Hand-over after the visit to a tool-hire chain that supplies road and utility crews.

They need a petrol cut-off saw on a guide cart that one person pushes along a line, for joints and trench edges in asphalt, concrete and paving. Crews now make these cuts bent over a hand-held saw, and the cuts wander in line and depth.

- Volume: 2,000 sets a year. Works cost at most EUR 850 without the blade.
- Blade: their stock is 350 mm diamond blades with a 20 mm bore, marked 5,100 rpm maximum. The guard must cover at least 170 degrees of the rim.
- Depth: set without tools, from clear of the ground to at least 90 mm. It must hold while cutting.
- Water: the site often has no supply, so carry at least 12 litres. Both faces of the blade must be wetted, 0.6 litres a minute in all, until the water is used up. The outlet must take their spare taps, which have a G1/4 male thread.
- Throttle: worked from the handlebar with at most 20 N, and back to idle by itself when released.
- Hand use: the saw must come off the cart with ordinary spanners and then work as a normal hand saw, with its own trigger interlock in action.
- Handlebar: with the blade just clear of the ground, the grip is no higher than 1.2 m at its lowest setting, with at least 100 mm of adjustment.
- Transport: the van bay is 1,500 mm long and 450 mm wide. Mass at most 40 kg without water and fuel. Two people lift it, one at the handlebar and one at the saw's front handle, so each must take 200 N. The handlebar also takes 200 N downward when the operator tips the cart back.
- Conditions: outdoors in rain, abrasive slurry and dust, rough ground. It is hosed down after use.

Processes and suppliers are open.

## Design

**What the cart has to carry**

Dry mass may reach 40 kg, 200 N for each of two lifters on average. The saw's weight lies forward, though, so the front handle takes about 270 N of today's 36 kg by estimate. The same 200 N downward on the grip tips the cart back. With 36 kg of machine and 14 litres of water, about 490 N stands on the wheels, and 690 N with the operator leaning on the bar. Slurry reaches everything, so I want no guide rails or long screws near the cut. "Far" below means the blade's side.

**Three wheels, and where the cut runs**

Four wheels rock on rough ground, and the blade rocks with them. Three wheels always stand, but they tip sooner. With the far rear wheel's axle end level with the belt cover, 218 mm from the cart's datum plane, the cart with an empty can would tip toward the blade at roughly 9.5 degrees by estimate. So that wheel stands 60 mm further out, with its tread 76 mm from the blade. The centre of mass, about 330 mm up, then lies 80 mm inside the line between front and far wheel instead of 56 mm, which makes roughly 13.5 degrees. The price is a cart 430 mm wide, and a cut that stays 138 mm from a kerb instead of 78 mm. A far front wheel outside the belt cover would need hardly more, so only the rocking speaks against it.

The rear axle is 25 mm bar. Even with all 690 N on the far wheel, 171 mm outside its cheek, it sees 118 Nm, or 77 MPa, a third of yield.

**Setting the depth by pitching the frame**

The saw could ride on an upright slide. For 90 mm of stroke, an M10 screw of 1.5 mm pitch takes 60 turns, and the guides stand in slurry. Instead the front wheel sits on an arm that swings 24 degrees, and the whole frame pitches about the rear axle. The blade goes from 13 mm above the ground to 102 mm below it. The price is that the grip rises by about 70 mm at full depth.

Arm and depth plate are both 10 mm steel, squeezed together by an M10 clamp lever through a curved slot. A pull of 100 N at 90 mm gives about 4.5 kN. With friction of 0.15 on the one face between arm and plate, at 153 mm radius, that holds about 103 Nm. All 490 N on the front wheel, 235 mm from the pivot, makes 115 Nm, so the clamp needs a second friction plate keyed to the arm. The slot's ends are the stops.

**One spine, with the water under it**

A second frame rail would add 1.5 kg for nothing. One 30 x 30 x 3 tube sees about 110 Nm above the tray from 200 N on the grip, which is 44 MPa, a fifth of yield. The water can stands in a 2 mm sheet tray welded under the spine, and two 3 mm cheeks under the tray hold the axle. The far cheek is welded to the spine as well.

A pump would need power and money, so the water falls by gravity from near the can's lowest corner to a nozzle on each side of the guard. The outlet is only about 70 mm above the nozzles, so flow drops as the can empties.

**A bar that locks by teeth**

The handlebar is 25 x 2.5 tube. Its 12 mm foot is hinged on the spine's lug, and two rosettes lock it in 6 degree steps over 12 degrees each way. Plain friction faces would have to hold 77 Nm at the hinge by a hand knob alone. The foot's tang lies 35 mm deep in a slot in the tube. At the slot's end, 200 N x 340 mm is 68 Nm, or 75 MPa.

**Slowing the blade**

A bought 111 cm³ two-stroke with starter, carburettor and ignition costs less than developing one for 2,000 a year. It turns at up to 9,500 rpm, too fast for the blade. Gears would need an oil-tight case, so a V-belt runs on pulleys of 50 and 104 mm: 4,570 rpm at the blade. The spindle's 13 Nm is a belt pull of 250 N. The spindle is 42CrMo4 in two sealed 6203 bearings. The die-cast arm slides on its bolts to tension the belt, pushed by an M6 screw.

The guard can be turned to suit the cut. Four 85 N springs clamp it between rubber rings, which hold about 9 Nm when wet, by estimate.

**Throttle, and taking the saw off**

A cable lifts the saw's own trigger. The trigger's return spring puts up to about 18 N in the wire. With 20 mm of leverage against 64 mm at mid lever, the hand feels about 6 N.

The saw stands on three captive rubber mounts. On the cart, a tab on the cable's adjuster holds the palm interlock down. Slacken one nut and adjuster and tab slide out together, so the interlock cannot stay defeated on the bare saw.

The saw's own stop switch is 0.9 m from the grip, too far to reach in a hurry. A latching stop button is therefore clamped on the bar between the lever's bracket and the hand, within the thumb's reach, and earths the ignition as the saw's switch does. Its stiff clamp would not pass the bar's bend, so it slides on from the open end before the plug goes in. That leaves 135 mm of bar for the hand. Its lead unplugs behind the shroud, and the bare saw keeps its own switch.

**Spending tooling money only where it pays**

The cost aim decides the cart's frame: stock tube and laser-cut, folded sheet, welded in a jig and powder coated, with no castings. Sheet parts keep one thickness each and holes clear of bends. Moulds are kept for shapes that sheet cannot give. Covers, fuel tank and rear grip are PA6-GF30 with walls of 2.5 to 3 mm and draft. The hubs are PP, the can blow-moulded HDPE. The cutting arm and handle base are die-cast aluminium, with the arm's bearing seat bored afterwards. The guard halves are drawn from 1.5 mm DC01 and welded. Axles, spindle and bushes are turned.

The engine is bought, built to this saw's drawing. Clutch, belt, bearings, blade, rubber mounts, tap, hose fittings, clamp lever, knob and the bar's stop button are catalogue parts.

**Building it**

Weld and coat the frame, then fit the rear wheels. Build the front wheel, arm and depth plate as one unit and bolt it on, then the handlebar with its lever. Separately, fit the engine with its covers, tank and handles, then the cutting arm with guard and spindle. Lay on the belt with the arm slid back, tension it, tighten the arm and close the cover. Fit the blade. Bolt the saw to its mounts, hook up the cable, plug in the stop button's lead, and set in the can.

**Check against the brief**

- Cost: not costed; quotes against the EUR 850 are due before release. The bought engine, untooled frame and gravity water serve it.
- Blade: met, 350 x 20 mm at 4,570 rpm of 5,100 allowed.
- Guard: met, about 190 degrees against 170.
- Depth: range met, 0 to 102 mm against 90. Holding missed, 103 Nm against 115, until the clamp is changed; creep under vibration is to be tested.
- Water: volume met, about 14.4 litres against 12, with a G1/4 outlet and a nozzle for each face. Flow missed in part: 0.6 litres a minute needs about 0.13 m of head by estimate, so the last 2 litres or so run slower, nearly 4 with the guard turned fully back, and about 0.6 litres stay in the can below the outlet. Hose, fittings and nozzles need wider bores, sized for the 40 mm of head left at the shallowest cut when the turned guard lifts the nozzles; the tap must then be throttled on a full can and opened as it empties. Will the buyer accept the 0.6 litres left over, with 13.8 delivered?
- Throttle: not shown yet. The trigger's spring takes about 6 of the 20 N; cable friction, the carburettor's own spring and the return are to be tested.
- Saw removal: met, with three mount bolts, one cable nut, a plug and a push-in hose. Hand use waits for the handle mounts.
- Grip: met, 1,072 to 1,201 mm, against 1,200 at the lowest and 100 of adjustment.
- Van bay, 1,500 x 450 mm: met, about 1,290 mm long with the bar at its lowest, and 430 mm over the ends of the rear axle, with belt cover and hose inside that.
- Mass: met, about 36 kg against 40, to be weighed.
- Conditions: not shown; hose-down, slurry and dust trials must come first.
- Line: open; a pointer ahead of the blade must be added and straight running tested.
- 200 N loads: to be tested. The tube is at a third of yield, but the slot's square end raises the stress locally and relies on its cross seam. The tray's walls and the rosettes under a hand-tight knob also need a test. The front handle and the saw's mounts must be calculated for the 270 N.

Still to be tested on a slope: the 13.5 degrees at which the cart tips toward the blade with the can empty.

Weak spots to cure: the bar has no lever lock, and the saw's handles have no dampers. The bar must get a catch that keeps the lever at idle until pressed; its pivot, spring and place in the lever's bracket are to be worked out. The handles need rubber mounts, their stiffness settled by a vibration test.

Weak spots still open: the wheels run on plain bores, whose wear in slurry is to be tested. The belt cover has no sealing lip and must get one, and the pin that locks the spindle for a blade change is a loose tool that needs a holder.

I have yet to put these cures and the wider water bores into the model below. Catch, handle mounts, depth clamp, pointer, cover lip and water bores all hold up its release.

design.py (build123d, millimetres) builds the pieces and their assembly, and ends with product, the parts list, where each made piece names the folder of its shop programs. Its other words: bodies: what moves as one, the first standing still; joins: how the copies of a body hold; joints: a tree, each at 0 in the pose drawn; stops: copies that meet at the end of a range; couples: gears, screws, belts and cables; rolls: how it runs on the floor; springs: their two ends; cables: drawn only; order: each copy with the way it comes from, and how far; show: about six seconds of the product at work; along: threaded on before the wire is fixed; digs: goes into the ground; in_place: wound, tied or threaded where it sits; yearly: how many are made in a year; spec: the ratings, loads, sizes and flows of such a product. Part 1 of 3:

FILE: design.py
"""Petrol cut-off saw on a three-wheeled guide cart."""
from functools import cache
from math import cos, radians, sin, tan

from build123d import *


# ---- Frames: along the spine, the power head and the cutting arm; y runs across in all of them
SPINE_SLOPE, SAW_SLOPE, ARM_SLOPE = 52.5, 37, 44.5
CRANK = (-300, 0, 440)
WORLD = Location()
FRAME = Location((-151, 0, 351), (0, -SPINE_SLOPE, 0))
SAW = Location(CRANK, (0, -SAW_SLOPE, 0))
ARM = Location(CRANK, (0, -ARM_SLOPE, 0))

# ---- Cart frame
MID_Y = 60  # centre plane of spine, engine and rear grip
SPINE, SPINE_FROM, SPINE_TO, BOX_WALL, BOX_R = 30, -155, 452, 3, 4
DRAIN_D, DRAIN_AT = 6, 12  # drain at the spine's foot
CROSS_W, CROSS_H, CROSS_FROM, CROSS_TO = 40, 100, 8, 110
CROSS_S = SPINE_FROM - CROSS_W / 2
END_T, STOP_T, BRACKET_T = 8, 4, 6
PLATE_BOLTS = [(CROSS_S, 85), (CROSS_S, 40)]
TRAY_W, TRAY_D, TRAY_H, TRAY_T, TRAY_R = 280, 180, 200, 2, 3
BRACE_S, BRACE_W, BRACE_T = 180, 26, 4  # carries the spine's pull to the tray's sides
TAP_SLOT, TRAY_DRAIN = 36, 22  # the tap slides down the tray's far wall, whose lowest corner is cut off as a drain
CHEEK_Y, CHEEK_T = 70, 3
SKID_FRONT, SKID_SLOPE, SKID_L = (-189, 94), -20, 140
BUFFER_D, FRONT_BUFFER_H, REAR_BUFFER_H = 30, 20, 30
BUFFER_NECK, SLEEVE_D, REBOUND_D, REBOUND_H, REBOUND_WASHER_T = 18, 13, 24, 6, 2  # each buffer's neck sits in its bracket, and a through bolt holds it captive
FRONT_BUFFER_S, REAR_BUFFER_S, REAR_BUFFER_Y = -134, 180, 29
SEAT = SPINE + BRACKET_T

# ---- Wheels
WHEEL_D, TYRE_W, RIM_D, RIM_W, HUB_L, HUB_BORE, RIBS = 200, 48, 152, 42, 56, 20, 10
RIM_SEAT, TYRE_STRETCH = 147, 1.6  # the tyre is stretched on between two flanges
AXLE_D, JOURNAL_D, TIP_D, TIP_L, WHEEL_PLAY, WHEEL_WASHER_T = 25, 19.8, 12, 8, 0.6, 3
CLIP_GROOVE_D, CLIP_GROOVE_W, CLIP_T = 9, 1.3, 1.1  # DIN 6799 clip
REAR_AXLE, FRONT_AXLE = (0, WHEEL_D / 2), (-477, WHEEL_D / 2)
NEAR_SHOULDER_Y, FAR_SHOULDER_Y, FRONT_SHOULDER_Y, STUB_SPIGOT_D = 87, 213, 27, 16  # the far wheel stands well outside the cut, so that the cart doesn't tip to the saw's heavy side

# ---- Depth setting
PLATE_T, PIVOT, PIVOT_D = 10, (-243, 124), 16
SLOT_R, SLOT_FROM, DEPTH_SWING, SLOT_W, CLAMP_D = 153, 163, 24, 14, 10
SCALE_R, POINTER_AT, TICKS, ARM_HOLE = 181, 168, 12, (-391, 106, 5)
PIVOT_BUSH = dict(d=PIVOT_D - 0.1, length=PLATE_T + 0.6, flange_d=28, flange_t=4.4, bore=10.2)

# ---- Handlebar and throttle lever
HINGE_S, LUG_T, LUG_R, LUG_Y, FOOT_T, BAR_SWING = 482, 12, 20, 60, 12, 12
ROSETTE_D, ROSETTE_T = 36, 2.5  # two toothed rosettes lock foot to lug in steps of 6 degrees
FOOT_FACE = LUG_Y + 2 * ROSETTE_T
BAR_D, BAR_WALL, BAR_BEND = 25, 2.5, 55
TANG_L, BAR_SLOT = 35, FOOT_T + 0.2  # the foot's tang lies in a slot of the tube and is welded along all four sides
BAR_PATH = [(26, 0, 0), (172, 0, 0), (285, 59, 0), (508, 59, 0), (508, -213, 0)]
LEVER_Y, CLIP_S, BAR_SWITCH_X = -40, 125, 20  # the stop button sits beside the lever's bracket
LEVER_PIVOT, LEVER_TIP, LEVER_SWING, LEVER_T, WIRE_DROP = (6, -34), (82, -98), 35, 6, 20
PERCH_SCREWS, PERCH_GAP, PERCH_NIP, PERCH_H, PERCH_BOSS = [(0, 20), (0, -21)], 0.3, 0.06, 7, 8.6
LEVER_PLAY, LEVER_ROOM, LAND_D = 0.3, 0.8, 10  # the lever runs on a land round its pin, and the bracket's cheeks stand back from it
PERCH = [(-34, -60, 4), (17, -60, 6), (17, -24, 6), (9, -13.4, 3), (-9, -13.4, 3), (-34, -48, 4)]

# ---- Water can
CAN_W, CAN_D, CAN_H, CAN_SHOULDER, CAN_R, CAN_WALL = 268, 146, 418, 36, 34, 2.5
CAN_MID = -TRAY_D + TRAY_T + CAN_D / 2
NECK_AT, NECK_D, NECK_TOP, NECK_PITCH, THREAD_FROM = 55, 66, 464, 6, 450  # DIN 71 canister neck
CAP_H, CAP_WALL, CAP_BORE, SEAL_T, SEAL_SET = 26, 3, 72.8, 2, 1.6
CAP_Z = NECK_TOP + SEAL_SET + CAP_WALL - CAP_H
OUTLET_Y, OUTLET_Z, OUTLET_D, BOSS_D, BOSS_L = -24, 31, 20, 28, 14  # at the corner that lies lowest on the cart
G14, G14_PITCH = 13.16, 1.337  # G1/4 pipe thread of the tap

# ---- Power head
WALL, COVER_H, COVER_Y, TOP_DRAFT = 2.5, 70, 0, 7
STARTER = [(-60, -70, 46), (52, -66, 7), (52, 74, 7), (-60, 74, 12)]
STARTER_DRAFT = [5, 1, TOP_DRAFT, 9]
STARTER_SCREWS, STARTER_EAR, STARTER_DIMPLE = [(-39, 2), (41, 55), (41, -50)], (-65, 62), (-39, 55)
ROPE_AT, BUSH_D = (13, -30), 8
REEL_Y, REEL_W = ROPE_AT[1] + 4, 20  # inner face of the starter's reel, whose groove lies in line with the rope's bush
TANK = [(52.5, -66, 7), (140, -54, 18), (150, -4, 40), (148, 62, 14), (122, 74, 30), (52.5, 74, 7)]
TANK_DRAFT, TANK_WALL, FAR_TANK_H, LUG_H = [5, 7, 7, 7, TOP_DRAFT, 1], 3, 28, 4  # about 0.9 litres
TANK_WELL, WELL_D, TANK_EARS = (119, -34), 10.5, [(66, -72.5), (157.5, 30)]
FILLER_AT, FILLER_TOP, FILLER_D, FILLER_L, FILLER_THREAD = (106, -30), 79, 38, 16, 32
FUEL_HOLE, GROMMET_D = (80, 14), 9
NOSE = [(-136, -35, 10), (-70, -35, 8), (-70, 88, 10), (-149, 88, 12)]  # shields the crankcase from the blade's spray
NOSE_DRAFT, NOSE_H, NOSE_WALL, FAR_NOSE_H = [3, 2, 10, 8], 52, 3, 86
NOSE_SCREWS, NOSE_BOLT, DOME_AT, DOME_D, DOME_H = [(-58, 60), (-106, -52)], (-154, 84), (-111, 54), 38, 16
SHIELD, SHIELD_Y, SHIELD_H, SHIELD_T = (72, -74, 158, 68), 156.5, 38, 1.5  # muffler guard
SHIELD_SCREWS, EXHAUST = [(122, 54), (104, -59)], (128, -28)
SHROUD_W, SHROUD_H, SHROUD_DRAFT = 80, 50, [3, 11, 3, 3, 3, 12, 15]
SHROUD = [(-61, 3, 8), (154, 3, 8), (154, 118, 8), (-15, 118, 10), (-38, 152, 8), (-80, 152, 8), (-58, 108, 10)]
SHROUD_NOSE = [(130, 45, 8), (173, 45, 8), (173, 75, 8), (130, 75, 8)]
SHROUD_SCREWS, INTAKE_D = [(111, 50), (111, 70)], 30  # under the filter
INTAKE_LAND = (6, 37, 76, 83, 6)  # the carburettor's flange stands up through the shroud, so that the filter seals on metal
IDLE_SCREW, CHOKE_AT, CHOKE_Y, CHOKE_SWING = (108, 103), (56, 95), 122, 70
VALVE_AT, VALVE_STROKE = (150, 96, -8), 4  # button of the decompression valve
DECK, SWITCH_AT = SHROUD_W + SHROUD_H, (105, 105)
FILTER, FILTER_SEAL_T, FILTER_SEAL_SET = (-3, 32, 88, 88, 6), 3, 2
HOOD_H, STUDS, INTAKE = 61, [(16, MID_Y), (66, MID_Y)], (41, MID_Y)
HOOD = [(-14, 22, 9), (106, 22, 9), (106, 98, 9), (-14, 98, 9)]
HOOD_DRAFT, HOOD_RAMP = [3, 10, 3, 5], [(60, 38, 8), (130, 38, 8), (130, 82, 8), (60, 82, 8)]
HANDLE_D, HANDLE_WALL, HANDLE_BEND, SLEEVE_T, SLEEVE_BARE = 25, 2, 70, 1.5, (50, 28)
FOOT_Y, FOOT_SHEET, FOOT_L, FOOT_W, FOOT_HOLE = (-20, 84), 4, 44, 36, 25
HANDLE_U, HANDLE_SCREWS_W = -79, (-50, -70)
HANDLE_NEAR = FOOT_Y[0] - HANDLE_D / 2
HANDLE_PATH = [(HANDLE_U, HANDLE_NEAR, -82), (HANDLE_U, HANDLE_NEAR, 140), (-98, 195, 134), (10, 195, 82)]
CORE_D, CORE_L, CORE_HOLES = HANDLE_D - 2 * HANDLE_WALL - 0.4, 42, [w - HANDLE_PATH[0][2] for w in sorted(HANDLE_SCREWS_W)]  # solid ends keep the screws from crushing the tube
GRIP_HALF, GRIP_DRAFT, GRIP_EDGE = 15, 1.5, 7
GRIP = [(-209, 608, 9), (-160, 625, 90), (-100, 626, 6), (-93, 601, 9), (-71, 607, 3), (-66, 589, 9), (-22, 594, 14), (-11, 627, 24), (-85, 660, 130), (-165, 660, 110), (-224, 640, 9)]
GRIP_SCREW, GRIP_BOLT, TRIGGER_AT = (-209, 631), (-32, 614), (-194, 627)
TRIGGER_SWING, TRIGGER_W, LIFT_PIN, WIRE_EYE = 24, 14, (16, -25), (26, -33)
SPRING_AT, SPRING_D, SPRING_WIRE, SPRING_L, SPRING_FREE = (17, 2), 11, 1.1, 17, 24.5
PALM_AT, PALM_W, PALM_SWING, PALM_TOP, PALM_PIN = (-134, 653), 10, 14, 7.5, (4, 24)  # interlock, held down flush by the cart's tab
STRUT_L, STRUT_FROM, STRUT_TO, STRUT_PLAY = 35, 228, 237, 0.3  # let go, its strut swings in front of the trigger's heel
PALM_POST, POST_D, PALM_SPRING = (16, 200), 4, (1, -16.5)
LINK_T, STOP_W, STOP_REACH, WIRE_OUT, SHEATH_UP, LIFT_PIN_L = 2, 645, 17, 11, 10, 30
TRIGGER_BUSH = dict(d=7.7, length=2 * GRIP_HALF + 2 * LINK_T + 0.6, flange_d=12, flange_t=2, bore=5.2)
RAIL_W, RAIL_H, RAIL_L, FIN_T = SEAT + REAR_BUFFER_H, 13, 33, 4
BASE_SCREWS = [(124, 92), (124, 120)]

# ---- Drive and cutter
BELT_SPAN, DRIVE_D, DRIVEN_D, BELT_Y = 359, 50, 104, 204  # pitch diameters, for a belt of 962
BELT_W, BELT_H, GROOVE_ANGLE, GROOVE_H, PITCH_DROP, PULLEY_W = 9.7, 8, 38, 11, 2, 14  # XPZ belt in an SPZ groove to ISO 4183
ARM_Y, ARM_H, ARM_R, ARM_FLOOR, ARM_WALL = 160, 35, 60, 4, 4
ARM_TAIL, ARM_TAIL_R = 86, 44
ARM_OUTLINE = [(-BELT_SPAN - ARM_R, -ARM_R - 2, ARM_R - 1), (ARM_TAIL, -ARM_TAIL_R, ARM_TAIL_R - 2), (ARM_TAIL, ARM_TAIL_R, ARM_TAIL_R - 2), (-BELT_SPAN - ARM_R, ARM_R + 2, ARM_R - 1)]
ARM_BOLTS = [(-58, 11.5), (-58, -11.5), (53, 0)]  # between the belt's runs, where a socket reaches them
SLIDE_IN, SLIDE_OUT = 8, 14  # the arm slides back to lay the belt on, and out to take up 3% of its length
JACK_FROM, JACK_TO, JACK_W, JACK_T, JACK_H = -98, -46, 44, 4, 28  # tension plate under the two front bolts
JACK_TIP, JACK_AXIS, JACK_SCREW = -114, 19, (6, 35)  # its screw pushes on a cross rib of the arm
LOCK_R, LOCK_D = 29.5, 6.6  # a 6 mm pin through cover, pulley and arm locks the spindle for a blade change
LID_SCREWS, LID_H, LID_THREAD = [(60, 21), (-264, 0)], 23, 14
BEARING_D, BEARING_OD, BEARING_W, BEARING_Y, SPACER_L = 17, 40, 12, 159, 6  # 6203
SPACER_BORE, SPACER_D, BEARING_SEAT, SEAT_LEAD = 17.5, 24, BEARING_OD - 0.015, 0.8
OUTER_SPACER = (SPACER_D + 1, BEARING_OD - 0.4)  # stops the second outer ring and keeps the inner spacer in line
BEARINGS_END = BEARING_Y + 2 * BEARING_W + SPACER_L
HUB_FROM, HUB_TO, LIP_D, CIRCLIP_D, CIRCLIP_W = 156, 195, 34, 42.5, 1.85
BLADE_Y, BLADE_D, BLADE_CORE, SEGMENT_T, SEGMENTS = 140, 350, 2.2, 3.2, 24
ARBOR_D, ARBOR_FLATS, PULLEY_FLATS, COLLAR_D = 20, 17, 14, 24  # 20 mm blade bore
FLAT_PLAY, PULLEY_BORE, FLANGE_BORE = 0.03, (BEARING_D + 0.06, PULLEY_FLATS + 0.14), (ARBOR_D + 0.2, ARBOR_FLATS + 0.2)
FLANGE_D, FLANGE_T, FLANGE_H, FLANGE_STOCK, PULLEY_WEB_Y = 103, 4, 6, 0.15, 202
CUP_D, CUP_H, CUP_BORE, CUP_RECESS = 27, 6, 10.5, (ARBOR_D + 0.6, 2.5)  # the arbor runs on into the washer, so that it keys the outer flange on blades up to 6 thick
COLLAR_Y = BLADE_Y + BLADE_CORE / 2 + FLANGE_H
SPINDLE_FROM, SPINDLE_TO = 131.5, PULLEY_WEB_Y - 1
GUARD_R, GUARD_T, GUARD_EDGE, GUARD_SWING, ROOT_GAP = 188, 1.5, 8, 30, 0.14
RUBBER_T, RING_D, RING_T, SPIGOT_D, RING_PCD = 2, 104, 4, 78, 62  # the guard's friction seat
GUARD_HALF, RING_GAP = ARM_Y - RUBBER_T - BLADE_Y, 2 * RUBBER_T + GUARD_T
SPIGOT_H = RING_GAP - 1  # the clamp ring stands clear of the spigot, so that four springs press it and take up wear
GUARD_SPRING = dict(wire=1.6, outer=10, active_coils=4, free_length=18.5, fitted_length=15)  # 85 N each
GUARD_BUSH = dict(d=6, length=RING_GAP + ARM_FLOOR + GUARD_SPRING["fitted_length"], flange_d=10, flange_t=1.5, bore=4.2)
GUARD_STOP_R, NOZZLE, GUARD_HOLE, TEE_INLET = 62, (-94, 41), (109, 12), 135
GUARD_LEVER_AT, GUARD_LEVER = 121, (110, 201, 18, 4)  # from, to, width, thickness

PITCH = {4: 0.7, 5: 0.8, 6: 1, 8: 1.25, 10: 1.5, 12: 1.75}
BASE = (Align.CENTER, Align.CENTER, Align.MIN)


# ---- Places
def near(frame, u, y, w, turn=0):
    """A place whose z points to the near side."""
    return frame * Location((u, y, w), (90, 0, turn))


def far(frame, u, y, w, turn=0):
    """A place whose z points to the far side."""
    return frame * Location((u, y, w), (-90, 0, turn))


def polar(r, angle, about=(0, 0)):
    return about[0] + r * cos(radians(angle)), about[1] + r * sin(radians(angle))


def seen(frame, point, within=WORLD):
    """A side-view point of one frame, in another."""
    p = (within.inverse() * frame * Pos(point[0], 0, point[1])).position
    return p.X, p.Z


def spot(place):
    return list(place.position)


def way(place):
    return list(Plane(place).z_dir)


SPINDLE = seen(ARM, (-BELT_SPAN, 0))
CLAMP = polar(SLOT_R, SLOT_FROM, PIVOT)
RING_SCREWS = [polar(RING_PCD / 2, 45 + 90 * i) for i in range(4)]
FOOT_SCREWS = [seen(SAW, (HANDLE_U, w), FRAME) for w in HANDLE_SCREWS_W]
HANDLE_FAR = Vector(HANDLE_PATH[-1]) + (Vector(HANDLE_PATH[-2]) - Vector(HANDLE_PATH[-1])).normalized() * CORE_HOLES[0]
GRIP_NEAR, GRIP_FAR = MID_Y - GRIP_HALF, MID_Y + GRIP_HALF
BAR = FRAME * Pos(HINGE_S, FOOT_FACE + FOOT_T / 2, SPINE / 2)
LEVER = Location(Plane((BAR * Pos(BAR_PATH[-1][0], LEVER_Y, 0)).position, x_dir=(0, -1, 0), z_dir=(-1, 0, 0)))
CAN = FRAME * Location(Plane((TRAY_T, 0, CAN_MID), x_dir=(0, 1, 0), z_dir=(1, 0, 0)))
OUTLET = CAN * Location((CAN_W / 2, OUTLET_Y, OUTLET_Z), (0, 90, 0))
BLADE = near(WORLD, SPINDLE[0], BLADE_Y, SPINDLE[1])
COVERS = near(SAW, 0, COVER_Y, 0)
ROPE_BUSH = SAW * Location((0, COVER_Y, STARTER[-1][1]), (TOP_DRAFT, 0, 0)) * Pos(*ROPE_AT)
GROMMET = SAW * Location((0, COVER_Y, TANK[-1][1]), (-TOP_DRAFT, 0, 0)) * Pos(*FUEL_HOLE)
FUEL_CAP = SAW * Pos(*FILLER_AT, FILLER_TOP)
ARM_RIM = ARM_Y + ARM_H


# ---- Shapes that recur
def outline(corners, inset=0, least=0.8):
    """A polygon of (x, y, radius) corners, anticlockwise, with its sides moved in by inset (one size, or one a side)."""
    points = [Vector(c[:2]) for c in corners]
    moves = inset if isinstance(inset, list) else [inset] * len(points)
    sides = [(b - a).normalized() for a, b in zip(points, points[1:] + points[:1])]
    turns = [sides[i - 1].cross(s).Z for i, s in enumerate(sides)]
    points = [p + (sides[i - 1] * moves[i] - sides[i] * moves[i - 1]) / -turns[i] for i, p in enumerate(points)]
    with BuildSketch() as sketch:
        Polygon(*points, align=None)
        for i, corner in enumerate(corners):
            if corner[2:]:
                less = min(moves[i - 1], moves[i]) * (1 if turns[i] > 0 else -1)
                fillet(sketch.vertices().sort_by_distance(points[i])[0], max(corner[2] - less, least if turns[i] > 0 else 0.8))
    return sketch.face()


def tub(corners, height, draft, edge=0, inset=0):
    """A drafted block on an outline, with a round top edge; with inset, the room inside a wall of that thickness."""
    drafts = draft if isinstance(draft, list) else [draft] * len(corners)
    levels = (-1 if inset else 0, height - inset)
    with BuildPart() as block:
        loft([outline(corners, [inset + z * tan(radians(d)) for d in drafts], max(edge - inset, 0) + 0.8).moved(Pos(Z=z)) for z in levels], ruled=True)
        if edge > inset:
            fillet(block.edges().group_by(Axis.Z)[-1], edge - inset)
    return block.part


def level(piece, z):
    """The flat faces at that height."""
    return piece.faces().filter_by(Plane.XY).filter_by_position(Axis.Z, z - 0.01, z + 0.01)


def oblong(x0, y0, x1, y1, r=0):
    return [(x, y, r) if r else (x, y) for x, y in ((x0, y0), (x1, y0), (x1, y1), (x0, y1))]


def plate(corners, thickness, holes=()):
    """A flat piece with (x, y, diameter) holes."""
    with BuildPart() as piece:
        with BuildSketch():
            add(outline(corners))
            for x, y, d in holes:
                with Locations((x, y)):
                    Circle(d / 2, mode=Mode.SUBTRACT)
        extrude(amount=thickness)
    return piece.part


def turned(profile):
    """A round piece from its (radius, z) section."""
    with BuildPart() as piece:
        with BuildSketch(Plane.XZ):
            Polygon(*profile, align=None)
        revolve(axis=Axis.Z)
    return piece.part


def ring(bore, outside, height, z=0):
    return turned(oblong(bore / 2, z, outside / 2, z + height))


def boss(at, d, z0, z1, draft=1):
    """A post from z0, where it is d across, that narrows toward z1."""
    return turned([(0, z0), (d / 2, z0), (d / 2 - abs(z1 - z0) * tan(radians(draft)), z1), (0, z1)]).moved(Pos(*at))


def rib(a, b, width, z0, z1, draft=1):
    """A rib from a to b that thins from z0 to z1."""
    a, b = Vector(a), Vector(b)
    with BuildPart() as piece:
        with BuildSketch(Plane((a + b) / 2 + Vector(0, 0, z0), x_dir=b - a, z_dir=(0, 0, 1 if z1 > z0 else -1))):
            Rectangle((b - a).length, width)
        extrude(amount=abs(z1 - z0), taper=draft)
    return piece.part


def folded(points, thickness, radius, plane, width):
    """Bent sheet: points run anticlockwise along its outside."""
    with BuildPart() as piece:
        with BuildSketch(plane):
            with BuildLine():
                FilletPolyline(*points, radius=radius + thickness)
                offset(amount=thickness, side=Side.LEFT)
            make_face()
        extrude(amount=width)
    return piece.part


def tube(points, radius, d, wall=0):
    with BuildPart() as piece:
        with BuildLine() as path:
            FilletPolyline(*points, radius=radius)
        with BuildSketch(Plane(points[0], z_dir=Vector(points[1]) - Vector(points[0]))):
            Circle(d / 2)
            if wall:
                Circle(d / 2 - wall, mode=Mode.SUBTRACT)
        sweep(path=path.line)
    return piece.part


def box_tube(w, h, start, end):
    with BuildPart() as piece:
        with BuildSketch(Plane.YZ.offset(start)):
            RectangleRounded(w, h, BOX_R)
            RectangleRounded(w - 2 * BOX_WALL, h - 2 * BOX_WALL, BOX_R - BOX_WALL, mode=Mode.SUBTRACT)
        extrude(amount=end - start)
    return piece.part


def two_flats(d, flats):
    with BuildSketch() as sketch:
        Circle(d / 2)
        Rectangle(d, flats, mode=Mode.INTERSECT)
    return sketch.face()


def bush(d, length, flange_d, flange_t, bore):
    return turned([(bore / 2, 0), (d / 2 - 0.4, 0), (d / 2, 0.4), (d / 2, length), (flange_d / 2, length), (flange_d / 2, length + flange_t), (bore / 2, length + flange_t)])


def ridge(section, z, turns):
    """A thread ridge of the can's neck or cap."""
    with BuildPart() as piece:
        with BuildLine() as path:
            Helix(NECK_PITCH, NECK_PITCH * turns, NECK_D / 2, center=(0, 0, z))
        with BuildSketch(Plane.XZ):
            Polygon(*[(r, z + h) for r, h in section], align=None)
        sweep(path=path.line, is_frenet=True)
    return piece.part

# ---- Cart frame
def make_spine():
    with BuildPart() as spine:
        add(box_tube(SPINE, SPINE, SPINE_FROM, SPINE_TO))
        with Locations((SPINE_FROM + DRAIN_AT, 0, -SPINE / 2)):
            Cylinder(DRAIN_D / 2, 3 * BOX_WALL, mode=Mode.SUBTRACT)
    return spine.part


def make_cross_member():
    return box_tube(CROSS_W, CROSS_H, CROSS_FROM, CROSS_TO)


def make_end_plate():
    return plate(oblong(SPINE_FROM - CROSS_W, 0, SPINE_FROM, CROSS_H, BOX_R), END_T, [(*p, 8) for p in PLATE_BOLTS])


def make_stop_plate():
    front = SPINE_FROM - CROSS_W
    corners = [(front, 0, BOX_R), (SPINE_FROM, 0, BOX_R), (SPINE_FROM, CROSS_H, BOX_R), (CROSS_S + 6, 130, 6), (front + 8, 130, 6), (front, CROSS_H, BOX_R)]
    return plate(corners, STOP_T, [(CROSS_S, 12, 8), (CROSS_S - 2, 112, 8)])  # the low hole drains the tube

def make_saddle():
    holes = [(FRONT_BUFFER_S, y + FOOT_HOLE, BUFFER_NECK) for y in FOOT_Y]
    return plate(oblong(SPINE_FROM, holes[0][1] - 20, 2 * FRONT_BUFFER_S - SPINE_FROM, holes[1][1] + 20, 4), BRACKET_T, holes)


def make_rear_bracket():
    corners = oblong(REAR_BUFFER_S - 24, REAR_BUFFER_Y - 17, REAR_BUFFER_S + 24, MID_Y + 9)
    return plate([(*p, r) for p, r in zip(corners, (16, 16, 2, 2))], BRACKET_T, [(REAR_BUFFER_S, REAR_BUFFER_Y, BUFFER_NECK)])


def make_hinge_lug():
    end, half = SPINE_TO - HINGE_S, SPINE / 2
    with BuildPart() as lug:
        with BuildSketch():
            add(outline([(end - 25, -10, 3), (end, -10), (end, -half), (-4, 0.5 - LUG_R), (-4, LUG_R - 0.5), (end, half), (end, 10), (end - 25, 10, 3)]))
            Circle(LUG_R)
            Circle(10 / 2, mode=Mode.SUBTRACT)
        extrude(amount=LUG_T)
    return lug.part


def make_tray_wall():
    half = TRAY_W / 2
    with BuildPart() as wall:
        add(folded([(half, -TRAY_D), (half, 0), (-half, 0), (-half, -TRAY_D)], TRAY_T, TRAY_R, Plane.YZ, TRAY_H))
        with BuildSketch(Plane.XZ.offset(-half)):
            with Locations((TRAY_T + OUTLET_Z + TRAY_H / 2, CAN_MID + OUTLET_Y)):
                SlotCenterToCenter(TRAY_H, TAP_SLOT)
            with Locations((0, -TRAY_D)):
                Rectangle(TRAY_DRAIN, TRAY_DRAIN, rotation=45)
        extrude(amount=TRAY_T, mode=Mode.SUBTRACT)
    return wall.part


def make_tray_floor():
    half = TRAY_W / 2 - TRAY_T
    with BuildPart() as floor:
        add(folded([(0, -TRAY_T), (0, -TRAY_D), (TRAY_H, -TRAY_D)], TRAY_T, TRAY_R, Plane.XZ.offset(-half), 2 * half))
        fillet(floor.edges().filter_by(Axis.X).group_by(Axis.Z)[-1], TRAY_R + 1)
    return floor.part


def make_tray_brace():
    half = TRAY_W / 2 - TRAY_T - 0.2
    return plate(oblong(-half, -TRAY_T - BRACE_W, half, -TRAY_T, TRAY_R + 1), BRACE_T)


def make_cheek():
    corners = [(*SKID_FRONT, 2), (*polar(SKID_L + 12, SKID_SLOPE, SKID_FRONT), 20), (24, 80, 20), (24, 112, 15), (4, 135, 20), (4, 224, 5),
               seen(FRAME, (0, -TRAY_D)), seen(FRAME, (0, 0)), (*seen(FRAME, (-24, 0)), 10)]
    window = [(-141, 146, 12), (-101, 128, 18), (-39, 172, 12), (-38, 238, 14), (-126, 303, 16)]
    with BuildPart() as cheek:
        add(plate(corners, CHEEK_T, [(*REAR_AXLE, AXLE_D + 0.4)]))
        extrude(outline(window), CHEEK_T, dir=(0, 0, 1), mode=Mode.SUBTRACT)
    return cheek.part


def make_skid():
    return plate(oblong(0, CHEEK_T - CHEEK_Y, SKID_L, CHEEK_Y - CHEEK_T, 2), CHEEK_T)


# ---- Wheels
def journal(shoulder):
    """An axle's end from its shoulder: wheel seat, washer seat and clip groove."""
    r, tip, step = JOURNAL_D / 2, TIP_D / 2, shoulder + HUB_L + WHEEL_PLAY
    groove, end = step + WHEEL_WASHER_T + 0.1, step + TIP_L
    return [(AXLE_D / 2, shoulder), (r, shoulder), (r, step - 0.5), (r - 0.5, step), (tip, step), (tip, groove), (CLIP_GROOVE_D / 2, groove),
            (CLIP_GROOVE_D / 2, groove + CLIP_GROOVE_W), (tip, groove + CLIP_GROOVE_W), (tip, end - 0.5), (tip - 0.5, end), (0, end)]


def make_rear_axle():
    return turned([(r, -z) for r, z in reversed(journal(NEAR_SHOULDER_Y))] + journal(FAR_SHOULDER_Y))


def make_stub_axle():
    r = STUB_SPIGOT_D / 2
    return turned([(0, 1), (r - 0.5, 1), (r, 1.5), (r, PLATE_T), (AXLE_D / 2, PLATE_T), *journal(FRONT_SHOULDER_Y)])


def make_wheel_hub(bore=HUB_BORE):
    r, seat, w, h = RIM_D / 2, RIM_SEAT / 2, RIM_W / 2, HUB_L / 2
    section = [(bore / 2, -h), (13.4, -h), (13.9, -1.8), (55, -1.8), (55.6, w - 3.2), (seat - 3.5, w - 3.2), (seat - 2.7, -w), (r, -w), (r, 2.8 - w), (seat, 3.4 - w),
               (seat, w - 3.4), (r, w - 2.8), (r, w), (68, w), (67, w - 1), (56, w - 1), (55, w), (52.6, w), (51.8, 1.8), (13.9, 1.8), (13.4, h), (bore / 2, h)]
    with BuildPart() as hub:
        add(turned(section))
        add(turned([(20, 0), (22.8, 0), (22.4, w + 2), (20.4, w + 2)]))
        with PolarLocations(0, RIBS):
            add(rib((21, 0), (53.5, 0), 2.6, 0, w - 5, 0.6))
            add(rib((54, 0), (seat - 1.5, 0), 2.6, w - 2, 6 - w, 0.6))
    return hub.part


def make_tyre():
    lip, inner, outer, w, rim = RIM_D / 2 - TYRE_STRETCH, RIM_SEAT / 2 - TYRE_STRETCH, WHEEL_D / 2, TYRE_W / 2, RIM_W / 2
    corners = [(lip, -rim), (lip + 5, -w, 4), (outer, -w, 9), (outer, w, 9), (lip + 5, w, 4), (lip, rim), (lip, rim - 2.8), (inner, rim - 3.6), (inner, 3.6 - rim), (lip, 2.8 - rim)]
    with BuildPart() as tyre:
        with BuildSketch(Plane.XZ):
            add(outline(corners))
            with Locations((outer, 0)), GridLocations(0, 6, 1, 4):
                Circle(1, mode=Mode.SUBTRACT)
        revolve(axis=Axis.Z)
    return tyre.part


# ---- Depth setting
def make_depth_plate():
    top = seen(FRAME, (SPINE_FROM - 2, CROSS_H + 20))
    corners = [(-233, 93, 8), (-209, 112, 8), (-284, 213, 6), (*seen(FRAME, (SPINE_FROM - 2, 18)), 4), top, (-440, top[1]), (-440, 143), (-405, 141, 60)]
    with BuildPart() as quadrant:
        with BuildSketch() as sketch:
            add(outline(corners))
            with Locations(PIVOT):
                Circle(SCALE_R, mode=Mode.INTERSECT)
            fillet(sketch.vertices().sort_by(Axis.X)[0], 9)
            fillet(sketch.vertices().sort_by(Axis.Y)[-1], 5)
            with BuildLine(mode=Mode.PRIVATE) as arc:
                CenterArc(PIVOT, SLOT_R, SLOT_FROM - 0.72, 2 * 0.72 - DEPTH_SWING)  # its ends meet the clamp's stud
            SlotArc(arc.wire(), SLOT_W, mode=Mode.SUBTRACT)
            with Locations(PIVOT):
                Circle(10 / 2, mode=Mode.SUBTRACT)
                with PolarLocations(SCALE_R, TICKS, POINTER_AT - DEPTH_SWING, DEPTH_SWING, endpoint=True):  # a notch to about 10 mm of depth
                    Rectangle(2.4, 2.4, rotation=45, mode=Mode.SUBTRACT)
            with Locations(seen(FRAME, PLATE_BOLTS[0])):
                Circle(9 / 2, mode=Mode.SUBTRACT)
            with Locations(seen(FRAME, (CROSS_S, PLATE_BOLTS[1][1] + 12))):
                SlotCenterToCenter(24, 9, rotation=SPINE_SLOPE + 90, mode=Mode.SUBTRACT)
        extrude(amount=PLATE_T)
    return quadrant.part


def make_swing_arm():
    with BuildPart() as arm:
        with BuildSketch():
            add(outline([polar(30, -80, FRONT_AXLE), (-300, 106, 100), polar(19, -90, PIVOT), polar(19, 70, PIVOT), (-380, 188, 30), (-424, 189, 10), polar(30, 138, FRONT_AXLE)]))
            with Locations(FRONT_AXLE):
                Circle(30)
                Circle(STUB_SPIGOT_D / 2 + 0.15, mode=Mode.SUBTRACT)
            with Locations(PIVOT):
                Circle(19)
                Circle(PIVOT_D / 2, mode=Mode.SUBTRACT)
            for x, y, d in ((*CLAMP, CLAMP_D), ARM_HOLE):
                with Locations((x, y)):
                    Circle(d / 2, mode=Mode.SUBTRACT)
            with Locations(Location(polar(SCALE_R + 8, POINTER_AT, PIVOT), POINTER_AT + 180)):
                add(outline([(*polar(8.5, 120 * i), 1) for i in range(3)]), mode=Mode.SUBTRACT)
        extrude(amount=PLATE_T)
    return arm.part


def make_pivot_bush():
    return bush(**PIVOT_BUSH)


# ---- Handlebar and throttle lever
def make_bar_foot():
    """Its heel meets the spine's end at both ends of the swing."""
    heel = (HINGE_S - SPINE_TO) * cos(radians(BAR_SWING)) - SPINE / 2 * sin(radians(BAR_SWING))
    seat, half = BAR_PATH[0][0], BAR_D / 2
    corners = [(-heel, -23, 1.5), (8, -21, 15), (seat, -half, 10), (seat + TANG_L, -half, 2), (seat + TANG_L, half, 2), (seat, half, 10), (8, 21, 15), (-heel, 23, 1.5)]
    return plate(corners, FOOT_T, [(0, 0, 10.4)])


def make_handlebar():
    with BuildPart() as bar:
        add(tube(BAR_PATH, BAR_BEND, BAR_D, BAR_WALL))
        with BuildSketch(), Locations(BAR_PATH[0]):
            Rectangle(2 * TANG_L, BAR_SLOT)
        extrude(amount=BAR_D, both=True, mode=Mode.SUBTRACT)
    return bar.part


WIRE_LINE = LEVER_PIVOT[1] - WIRE_DROP


def perch_room():
    floor = LEVER_T / 2 + LEVER_ROOM
    return tub(PERCH, floor + WALL, 2, inset=WALL) + tub(oblong(-14, -70, 30, -16.5, 2), floor, 3)


def perch_seats():
    """Seats of the bar, the cable's sheath and the lever's pin, and the clamp's slit."""
    sheath = turned([(0, 0), (2.6, 0), (2.6, 9), (1.2, 9.1), (1.2, 14), (0, 14)])
    bar = boss((0, 0), BAR_D - PERCH_NIP, -20, 20, 0).moved(Rot(0, 90, 0)) + plate(oblong(-20, 0, 20, 30), PERCH_GAP)  # slit above the bar only
    return bar + sheath.moved(Location((PERCH[0][0] - 1, WIRE_LINE, 0), (0, 90, 0))) + boss(LEVER_PIVOT, 5.15, 0, PERCH_H + 0.2, 0.5)


def make_near_perch():
    """Half of the lever's bracket. The halves meet below the bar, where the lower screw's post keeps the lever's room open; the upper screw draws the slit shut on the bar."""
    floor = LEVER_T / 2 + LEVER_ROOM
    with BuildPart() as perch:
        add(tub(PERCH, PERCH_H, 2, 1.5))
        add(perch_room(), mode=Mode.SUBTRACT)
        with Locations(Rot(0, 90, 0)):
            add(turned([(0, -9), (BAR_D / 2, -9), (BAR_D / 2 + 3.2, -8.8), (BAR_D / 2 + 3.2, 8.8), (BAR_D / 2, 9), (0, 9)]))
        for p in PERCH_SCREWS:
            add(boss(p, PERCH_BOSS, 0, PERCH_H, 0) if p[1] < 0 else boss(p, 11, 0, PERCH_H))
        add([boss(LEVER_PIVOT, 9.5, PERCH_H - 1, PERCH_H + 2.2, 8), boss(LEVER_PIVOT, LAND_D, floor, LEVER_T / 2 + LEVER_PLAY, 10)])
        add(rib((-32, WIRE_LINE), (-22, WIRE_LINE), 8, floor + 0.5, 0))
        split(bisect_by=Plane.XY)
        add(perch_seats(), mode=Mode.SUBTRACT)
        with Locations(*PERCH_SCREWS):
            Cylinder(4.3 / 2, 2 * PERCH_H, mode=Mode.SUBTRACT)
    return perch.part


def make_far_perch():
    return mirror(make_near_perch(), Plane.XY)


def make_throttle_lever():
    blade = [(-8, -26, 3), (11, -24, 10), (46, -58, 120), (78, -99), (84, -94), (56, -50, 120), (20, -8, 20), (10, 8), (-12, 6)]
    recess = [(-7, -14, 1.5), (3, -14, 1), (3, -21.5, 1.5), (11.5, -21, 10), (47.8, -56.6, 120), (73.6, -90, 1), (76.2, -87.8, 1), (54, -51.4, 120), (17.8, -9, 18), (13, 1, 2), (6, 1, 2), (4.5, -5.5, 3), (-12, -5.5, 1.5)]
    post, lip = Vector(PERCH_SCREWS[1]) - Vector(LEVER_PIVOT), polar(1, 90 - LEVER_SWING)
    with BuildPart() as half:
        add(tub(blade, LEVER_T / 2, 2))
        add([boss((0, 0), 34, 0, LEVER_T / 2, 2), boss(LEVER_TIP, 14, 0, LEVER_T / 2, 2)])
        with BuildSketch():
            with BuildLine(mode=Mode.PRIVATE) as arc:
                CenterArc((0, 0), post.length, Vector(1, 0).get_angle(post), -LEVER_SWING)  # the notch's ends are the stops
            SlotArc(arc.wire(), PERCH_BOSS)
            Circle(5.2 / 2)
            with Locations((-2, -WIRE_DROP)):  # seat of the wire's nipple; its slit fans out, so that the wire stays straight through the swing
                Circle(5 / 2)
                Polygon((0, -1), lip, polar(16, 180 - LEVER_SWING, lip), (-16, -1), align=None)
        extrude(amount=LEVER_T, mode=Mode.SUBTRACT)
        with BuildSketch(Plane.XY.offset(LEVER_T / 2)):  # cored to a web
            add(outline(recess))
            with Locations(LEVER_TIP):
                Circle(4.5)
        extrude(amount=-1.5, taper=3, mode=Mode.SUBTRACT)
        mirror(about=Plane.XY)
    return half.part


# ---- Water can
CAN_HANDLE = [(0, 0, CAN_H - 15), (-18, 0, NECK_TOP - 11), (-122, 0, NECK_TOP - 11), (-108, 0, CAN_H - 25)]


def can_body(inset=0):
    with BuildPart() as body:
        with BuildSketch(Plane.XY.offset(inset)):
            RectangleRounded(CAN_W - 2 * inset, CAN_D - 2 * inset, CAN_R - inset)
        extrude(amount=CAN_H - CAN_SHOULDER - 1.2 * inset)
        extrude(body.faces().sort_by(Axis.Z)[-1], CAN_SHOULDER - 0.8 * inset, taper=13)
        fillet(body.edges().group_by(Axis.Z)[-1], 22 - inset)
        fillet(body.edges().group_by(Axis.Z)[0], 16 - inset)
        add(tube(CAN_HANDLE, 24, 22 - 2 * inset))
        add(boss((NECK_AT, 0), NECK_D - 2 * inset, CAN_H - 25, NECK_TOP + inset, 0))
        if inset:
            top = max(body.faces().filter_by(Plane.XY), key=lambda f: len(f.inner_wires()))
            fillet([e for w in top.inner_wires() for e in w.edges()], 1.3 * inset)
        else:
            with Locations((NECK_AT, 0)):
                add(ridge([(32.6, -1.6), (35.5, -0.5), (35.5, 0.5), (32.6, 1.6)], THREAD_FROM, 1.75))
    return body.part


def make_water_can():
    with BuildPart() as can:
        add(can_body())
        add(can_body(CAN_WALL), mode=Mode.SUBTRACT)
        with Locations(CAN.inverse() * OUTLET):
            Cylinder(OUTLET_D / 2, 4 * CAN_WALL, mode=Mode.SUBTRACT)
    return can.part


BOSS_PROFILE = [(OUTLET_D / 2 - 0.6, 0), (OUTLET_D / 2 - 0.1, 0.5), (OUTLET_D / 2 - 0.1, CAN_WALL), (BOSS_D / 2, CAN_WALL), (BOSS_D / 2, CAN_WALL + BOSS_L)]


def make_outlet_boss():
    return turned([(G14 / 2, 0), *BOSS_PROFILE, (G14 / 2, CAN_WALL + BOSS_L)])  # spin-welded to the can


# ---- Power head
def starter_windows():
    """Cooling slots in the top wall and in the front wall."""
    with BuildPart() as top:
        with BuildSketch(Plane.XZ.offset(-62)):
            with Locations((-22, 36)), GridLocations(9, 0, 4, 1):
                SlotOverall(34, 3.5, rotation=90)
        extrude(amount=-30)
    with BuildPart() as front:
        with BuildSketch(Plane.YZ.offset(-44)):
            with Locations((36, 30)), GridLocations(9, 0, 6, 1):
                SlotOverall(26, 3.5, rotation=90)
        extrude(amount=-30)
        with BuildSketch(Plane.YZ.offset(-30)):
            with Locations((-34, 34)), GridLocations(8, 0, 3, 1):
                SlotOverall(30, 3.5, rotation=90)
        extrude(amount=-44)
    return top.part, front.part


def grille():
    """Centres of the grille's holes: all that keep clear of badge, screws and the round corner."""
    places = [Vector(-37 + 7.5 * i, -50.5 + 7.5 * j) for i in range(11) for j in range(15)]
    return [p for p in places if not (p.X < 28 and abs(p.Y - 1) < 15) and (p.X > -14 or p.Y > -24 or (p - Vector(-10, -22)).length < 30)
            and all((p - Vector(s)).length > 9 for s in (*STARTER_SCREWS, STARTER_DIMPLE))]


def make_starter_cover(drilled=True):
    with BuildPart() as cover:
        add(tub(STARTER, COVER_H, STARTER_DRAFT, 4.5))
        add(tub(oblong(STARTER_EAR[0] - 7, STARTER_EAR[1] - 7, -55, STARTER_EAR[1] + 7, 5), WALL, 2))
        add(tub(STARTER, COVER_H, STARTER_DRAFT, 4.5, WALL), mode=Mode.SUBTRACT)
        with Locations((0, 0, COVER_H)):
            add(tub(oblong(-32, -11, 25, 13, 6), 0.8, 10))  # badge
        with BuildSketch(Plane.XY.offset(COVER_H)):
            with Locations(*grille()):
                Rectangle(5, 4.6)
            with Locations(*STARTER_SCREWS):
                Circle(5.5 / 2)
        extrude(amount=-WALL, mode=Mode.SUBTRACT)
        with Locations((*STARTER_DIMPLE, COVER_H)):
            Cylinder(3, 1.2, mode=Mode.SUBTRACT)
        with Locations(STARTER_EAR):
            Cylinder(5.5 / 2, 2 * WALL, mode=Mode.SUBTRACT)
        add(list(starter_windows()), mode=Mode.SUBTRACT)
        if drilled:
            with Locations(COVERS.inverse() * ROPE_BUSH):
                Cylinder(BUSH_D / 2, 3 * WALL, mode=Mode.SUBTRACT)
    return cover.part


def tank_body(height, inset=0):
    """With inset, the room inside. The screw's well runs down to the seam, and the halves are welded round it too."""
    foot = -1 if inset else LUG_H
    return tub(TANK, height, TANK_DRAFT, 4.5, inset) - boss(TANK_WELL, WELL_D + 2 * inset, foot, height, -1)


def tank_half(height):
    (u0, w0), (u1, w1) = TANK_EARS
    with BuildPart() as half:
        add([tank_body(height), tub(oblong(u0 - 8, w0 - 7.5, u0 + 8, w0 + 16, 6), LUG_H, 2), tub(oblong(u1 - 16, w1 - 8, u1 + 7.5, w1 + 8, 6), LUG_H, 2)])
        add(tank_body(height, TANK_WALL), mode=Mode.SUBTRACT)
        with Locations(TANK_WELL, *TANK_EARS):
            Cylinder(5.5 / 2, 2 * LUG_H, mode=Mode.SUBTRACT)
    return half.part


def filler(d, depth, draft=0):
    """A round on the filler's axis, from its mouth downward."""
    return boss((0, 0), d, 0, -depth, draft).moved(COVERS.inverse() * FUEL_CAP)


def make_near_tank_half(bore=FILLER_THREAD):
    with BuildPart() as half:
        add([tank_half(COVER_H), filler(FILLER_D, FILLER_L, -1) - tank_body(COVER_H, TANK_WALL)])
        add(filler(bore, FILLER_L + 1), mode=Mode.SUBTRACT)
        add(rib((79, -46), (77, 45), 1.8, COVER_H, COVER_H + 1, 10))
        with Locations((0, 0, COVER_H)):
            add(tub(oblong(83, 20, 128, 43, 2), 0.6, 10))  # rating plate
    return half.part


def make_far_tank_half(drilled=True):
    half = mirror(tank_half(FAR_TANK_H), Plane.XY)
    return half - COVERS.inverse() * GROMMET * Cylinder(GROMMET_D / 2, 3 * TANK_WALL) if drilled else half

def nose_half(height):
    flange = [(-141, -40, 30), (-132, -64, 8), (-97, -64, 6), (-94, -40, 2), (-65, -40, 4), (-65, 49, 2), (-50, 52, 5), (-50, 68, 5), (-65, 71, 2), (-65, 95, 6), (-162, 95, 6), (-154, 18, 100)]
    ribs = [((-159, 72), (-145, 72)), ((-158, 60), (-144, 60)), ((-156, 48), (-142, 48)), ((-152, 18), (-139, 18)), ((-149, 3), (-138, 3)), ((-146, -12), (-136, -12)),
            ((-141, -30), (-133, -28)), ((-132, -56), (-128, -33)), ((-121, -61), (-121, -33))]
    with BuildPart() as half:
        add(tub(flange, LUG_H, 2))
        add(tub(NOSE, height, NOSE_DRAFT, 7))
        for a, b in ribs:
            add(rib(a, b, 2.2, LUG_H - 1, 14))
        add(tub(NOSE, height, NOSE_DRAFT, 7, NOSE_WALL), mode=Mode.SUBTRACT)
        with Locations(*NOSE_SCREWS, NOSE_BOLT):
            Cylinder(5.5 / 2, 2 * LUG_H, mode=Mode.SUBTRACT)
    return half.part


def nose_dome(inset=0):
    with BuildPart() as dome:
        add(boss(DOME_AT, DOME_D - 2 * inset, NOSE_H - 1 - inset, NOSE_H + DOME_H - inset, 2))
        fillet(dome.edges().sort_by(Axis.Z)[-1], 4 - inset)
    return dome.part


def make_near_nose_half():
    return nose_half(NOSE_H) + nose_dome() - nose_dome(NOSE_WALL)


def make_far_nose_half():
    with BuildPart() as half:
        add(nose_half(FAR_NOSE_H))
        with Locations((-120, -19, FAR_NOSE_H)):
            Cylinder(3, 2 * NOSE_WALL, mode=Mode.SUBTRACT)  # drain
    return mirror(half.part, Plane.XY)

def make_muffler_guard():
    u0, w0, u1, w1 = SHIELD
    t = SHIELD_T
    with BuildPart() as guard:
        add(folded([(w0, SHIELD_H), (w0, 0), (w1, 0), (w1, SHIELD_H)], t, t, Plane.YZ.offset(u0), u1 - u0 - 2 * t))
        add(folded([(u0, 0), (u1, 0), (u1, SHIELD_H)], t, t, Plane.XZ.offset(3 * t - w1), w1 - w0 - 6 * t).split(Plane.YZ.offset(u1 - 2 * t)))
        with BuildSketch():
            with Locations((EXHAUST[0] - 4, 14)), GridLocations(0, 10, 1, 5):
                SlotOverall(44, 4)
            with Locations(EXHAUST):
                Circle(12)
            with Locations(*SHIELD_SCREWS):
                Circle(5.5 / 2)
        extrude(amount=t, mode=Mode.SUBTRACT)
    return guard.part


def shroud_body(inset=0):
    with BuildPart() as body:
        add(tub(SHROUD, SHROUD_H, SHROUD_DRAFT, 5, inset))
        add(tub(SHROUD_NOSE, 37, 3, 5, inset))
        with Locations((0, 0, SHROUD_H - 8)):
            add(tub(oblong(131, 48, 142, 72, 4), 15, 3, 3, inset))  # abutment behind the filter cover
    return body.part


def shroud_windows():
    """The hole over the carburettor's idle screw, and a vent in the front wall."""
    return Solid.make_cylinder(4.5, 20, Plane((IDLE_SCREW[0], 9, IDLE_SCREW[1] - SHROUD_W), z_dir=(0, -1, 0))), Solid.make_cylinder(2.5, 22, Plane((-44, 62, 41), z_dir=(-1, 0, 0)))


def choke_notch():
    return tub(oblong(CHOKE_AT[0] - 6, CHOKE_Y - 14, CHOKE_AT[0] + 6, CHOKE_Y + 2, 2), CHOKE_AT[1] + 4 - SHROUD_W, 4)


def make_shroud():
    with BuildPart() as shroud:
        add(shroud_body())
        add(shroud_body(WALL), mode=Mode.SUBTRACT)
        with BuildSketch(Plane.XY.offset(SHROUD_H)):
            with Locations(*SHROUD_SCREWS):
                Circle(5.5 / 2)
            add(outline(oblong(*INTAKE_LAND), -0.5))
            with Locations(SWITCH_AT):
                Circle(6.2 / 2)
        extrude(amount=-WALL, mode=Mode.SUBTRACT)
        add([*shroud_windows(), choke_notch()], mode=Mode.SUBTRACT)
    return shroud.part


def hood_body(inset=0):
    return tub(HOOD, HOOD_H, HOOD_DRAFT, 5, inset) + tub(HOOD_RAMP, HOOD_H - 6, [4, 35, 4, 3], 0, inset)


def hood_inlet():
    return tub(oblong(0, 90, 80, 106, 2), 11, 3)  # air inlet in the far wall


def make_filter_cover():
    with BuildPart() as hood:
        add(hood_body())
        add([hood_body(WALL), hood_inlet()], mode=Mode.SUBTRACT)
        with Locations(*[(*p, HOOD_H) for p in STUDS]):
            Cylinder(5.5 / 2, 2 * WALL, mode=Mode.SUBTRACT)
        with Locations(*[(u, y, HOOD_H) for u, y in ((1, 60), (43, 33), (84, 60))]):
            Cylinder(2, 1.2, mode=Mode.SUBTRACT)
    return hood.part


def starter_grip_bore():
    pocket = tub(oblong(-34.5, -5, 23.5, 5, 2), 20, 1).moved(Location((0, 42, 0), (90, 0, 0))).split(Plane((0, 27, 0), z_dir=(-0.08, 1, 0)))
    return pocket + boss((0, 0), 6.4, 30, -1, 0.6).rotate(Axis.X, -90)  # the rope's knot lies in the pocket


def make_starter_grip():
    with BuildPart() as grip:
        add(tub([(-37, 21, 4), (27, 26, 4), (26, 40, 4), (-38, 33, 4)], 8, 2, 2.5))
        add(turned([(0, -1), (10, -1), (10, 2), (6, 7), (6, 17), (7, 26), (0, 26)]).rotate(Axis.X, -90))
        split(bisect_by=Plane.XY)
        split(bisect_by=Plane.XZ.rotated((179, 0, 0)))  # draft on the seat
        mirror(about=Plane.XY)
        add(starter_grip_bore(), mode=Mode.SUBTRACT)
    return grip.part


def make_front_handle():
    with BuildPart() as handle:
        add(tube(HANDLE_PATH, HANDLE_BEND, HANDLE_D, HANDLE_WALL))
        with Locations(*[(HANDLE_U, HANDLE_NEAR, w) for w in HANDLE_SCREWS_W], HANDLE_FAR):
            Cylinder(6.6 / 2, HANDLE_D + 2, rotation=(90, 0, 0), mode=Mode.SUBTRACT)
    return handle.part


CORE_PROFILE = [(CORE_D / 2 - 0.5, 0), (CORE_D / 2, -0.5), (CORE_D / 2, -CORE_L)]


def make_handle_core():
    with BuildPart() as core:
        add(turned([(0, 0), *CORE_PROFILE, (0, -CORE_L)]))
        with Locations(*[(0, 0, -depth) for depth in CORE_HOLES]):
            Cylinder(6.6 / 2, HANDLE_D, rotation=(0, 90, 0), mode=Mode.SUBTRACT)
    return core.part


def make_saw_foot():
    sole, front, rear = SEAT + FRONT_BUFFER_H, FRONT_BUFFER_S - FOOT_W / 2, FRONT_BUFFER_S + FOOT_W / 2
    top = [(*seen(SAW, (HANDLE_U + u, HANDLE_SCREWS_W[0] + 11), FRAME), 9) for u in (12, -12)]
    cheek = [(front, sole + 16), (rear, sole + 16), (rear, sole + 24, 20), *top, (-143, 115, 20), (front, sole + 24, 20)]
    with BuildPart() as foot:
        add(folded([(0, sole + 16), (0, sole), (FOOT_L, sole)], FOOT_SHEET, FOOT_SHEET, Plane.YZ.offset(front), FOOT_W))
        fillet(foot.edges().filter_by(Axis.Z).group_by(Axis.Y)[-1], 6)
        with Locations(near(WORLD, 0, FOOT_SHEET, 0)):
            add(plate(cheek, FOOT_SHEET, [(*p, 6.6) for p in FOOT_SCREWS]))
        with Locations((FRONT_BUFFER_S, FOOT_HOLE, sole)):
            Cylinder(9 / 2, 2 * FOOT_SHEET, mode=Mode.SUBTRACT)
    return foot.part


def buffer_seats():
    """The flats on both sides of the rail, and the hole between them."""
    z = GRIP_NEAR - REAR_BUFFER_Y
    below = Solid.make_box(BUFFER_D + 3, 30, RAIL_L + 4, Plane((REAR_BUFFER_S - BUFFER_D / 2 - 1.5, RAIL_W - 30, -2)))
    above = Solid.make_box(22, 70, RAIL_L, Plane((REAR_BUFFER_S - 11, RAIL_W + RAIL_H, FIN_T + 2)))
    return below + Solid.make_cylinder(4.5, RAIL_H / 2 + 1, Plane((REAR_BUFFER_S, RAIL_W - 1, z), z_dir=(0, 1, 0))), above + Solid.make_cylinder(4.5, RAIL_H / 2 + 1, Plane((REAR_BUFFER_S, RAIL_W + RAIL_H + 1, z), z_dir=(0, -1, 0)))


def make_handle_base():
    low, high, ear = RAIL_W - 1, RAIL_W + RAIL_H + 1, seen(WORLD, GRIP_BOLT, FRAME)
    fin = [(112, low, 5), (252, low, 20), (ear[0] + 6, ear[1] - 14, 10), (ear[0] + 15, ear[1] + 8, 10), (250, 81, 12), (239, 98, 5), (176, 125, 30), (112, 133, 8)]
    pocket = oblong(-7.7, -4, 7.7, 4, 2)
    with BuildPart() as base:
        add(tub(fin, FIN_T, 2))
        add(tub(oblong(REAR_BUFFER_S - 47, low, REAR_BUFFER_S + 65, high, 3), RAIL_L, 1, 1))
        with Locations(*[Location((REAR_BUFFER_S + 18 * i, (low + high) / 2, RAIL_L), (180, 0, 0)) for i in (-2, -1, 1, 2, 3)]):
            add(tub(pocket, RAIL_L - FIN_T, 1.8), mode=Mode.SUBTRACT)
        with Locations(*[Location((REAR_BUFFER_S, (low + high) / 2, z), (turn, 0, 0)) for z, turn in ((0, 0), (RAIL_L, 180))]):
            add(tub(pocket, 9, 3), mode=Mode.SUBTRACT)  # the rail stays solid under the buffer's nut
        with Locations(*BASE_SCREWS, ear):
            Cylinder(6.6 / 2, 2 * FIN_T, mode=Mode.SUBTRACT)
        add(list(buffer_seats()), mode=Mode.SUBTRACT)
    return base.part


def grip_windows():
    """For the trigger below and the interlock above."""
    return [tub(oblong(TRIGGER_AT[0] - 9, 598, TRIGGER_AT[0] + 48, TRIGGER_AT[1] + 4, 2), TRIGGER_W / 2 + 0.4, 3),
            tub(oblong(PALM_AT[0] - 40, PALM_AT[1] - 3, PALM_AT[0] + 8.5, PALM_AT[1] + 12, 2), PALM_W / 2 + 0.4, 3)]


# A spring's z runs from its peg to its seat in the grip
SPRINGS = [Pos(*TRIGGER_AT) * Location((*SPRING_AT, 0), (-90, 0, 0)), Pos(*PALM_AT) * Location((*PALM_SPRING, 0), (0, 90, 0))]
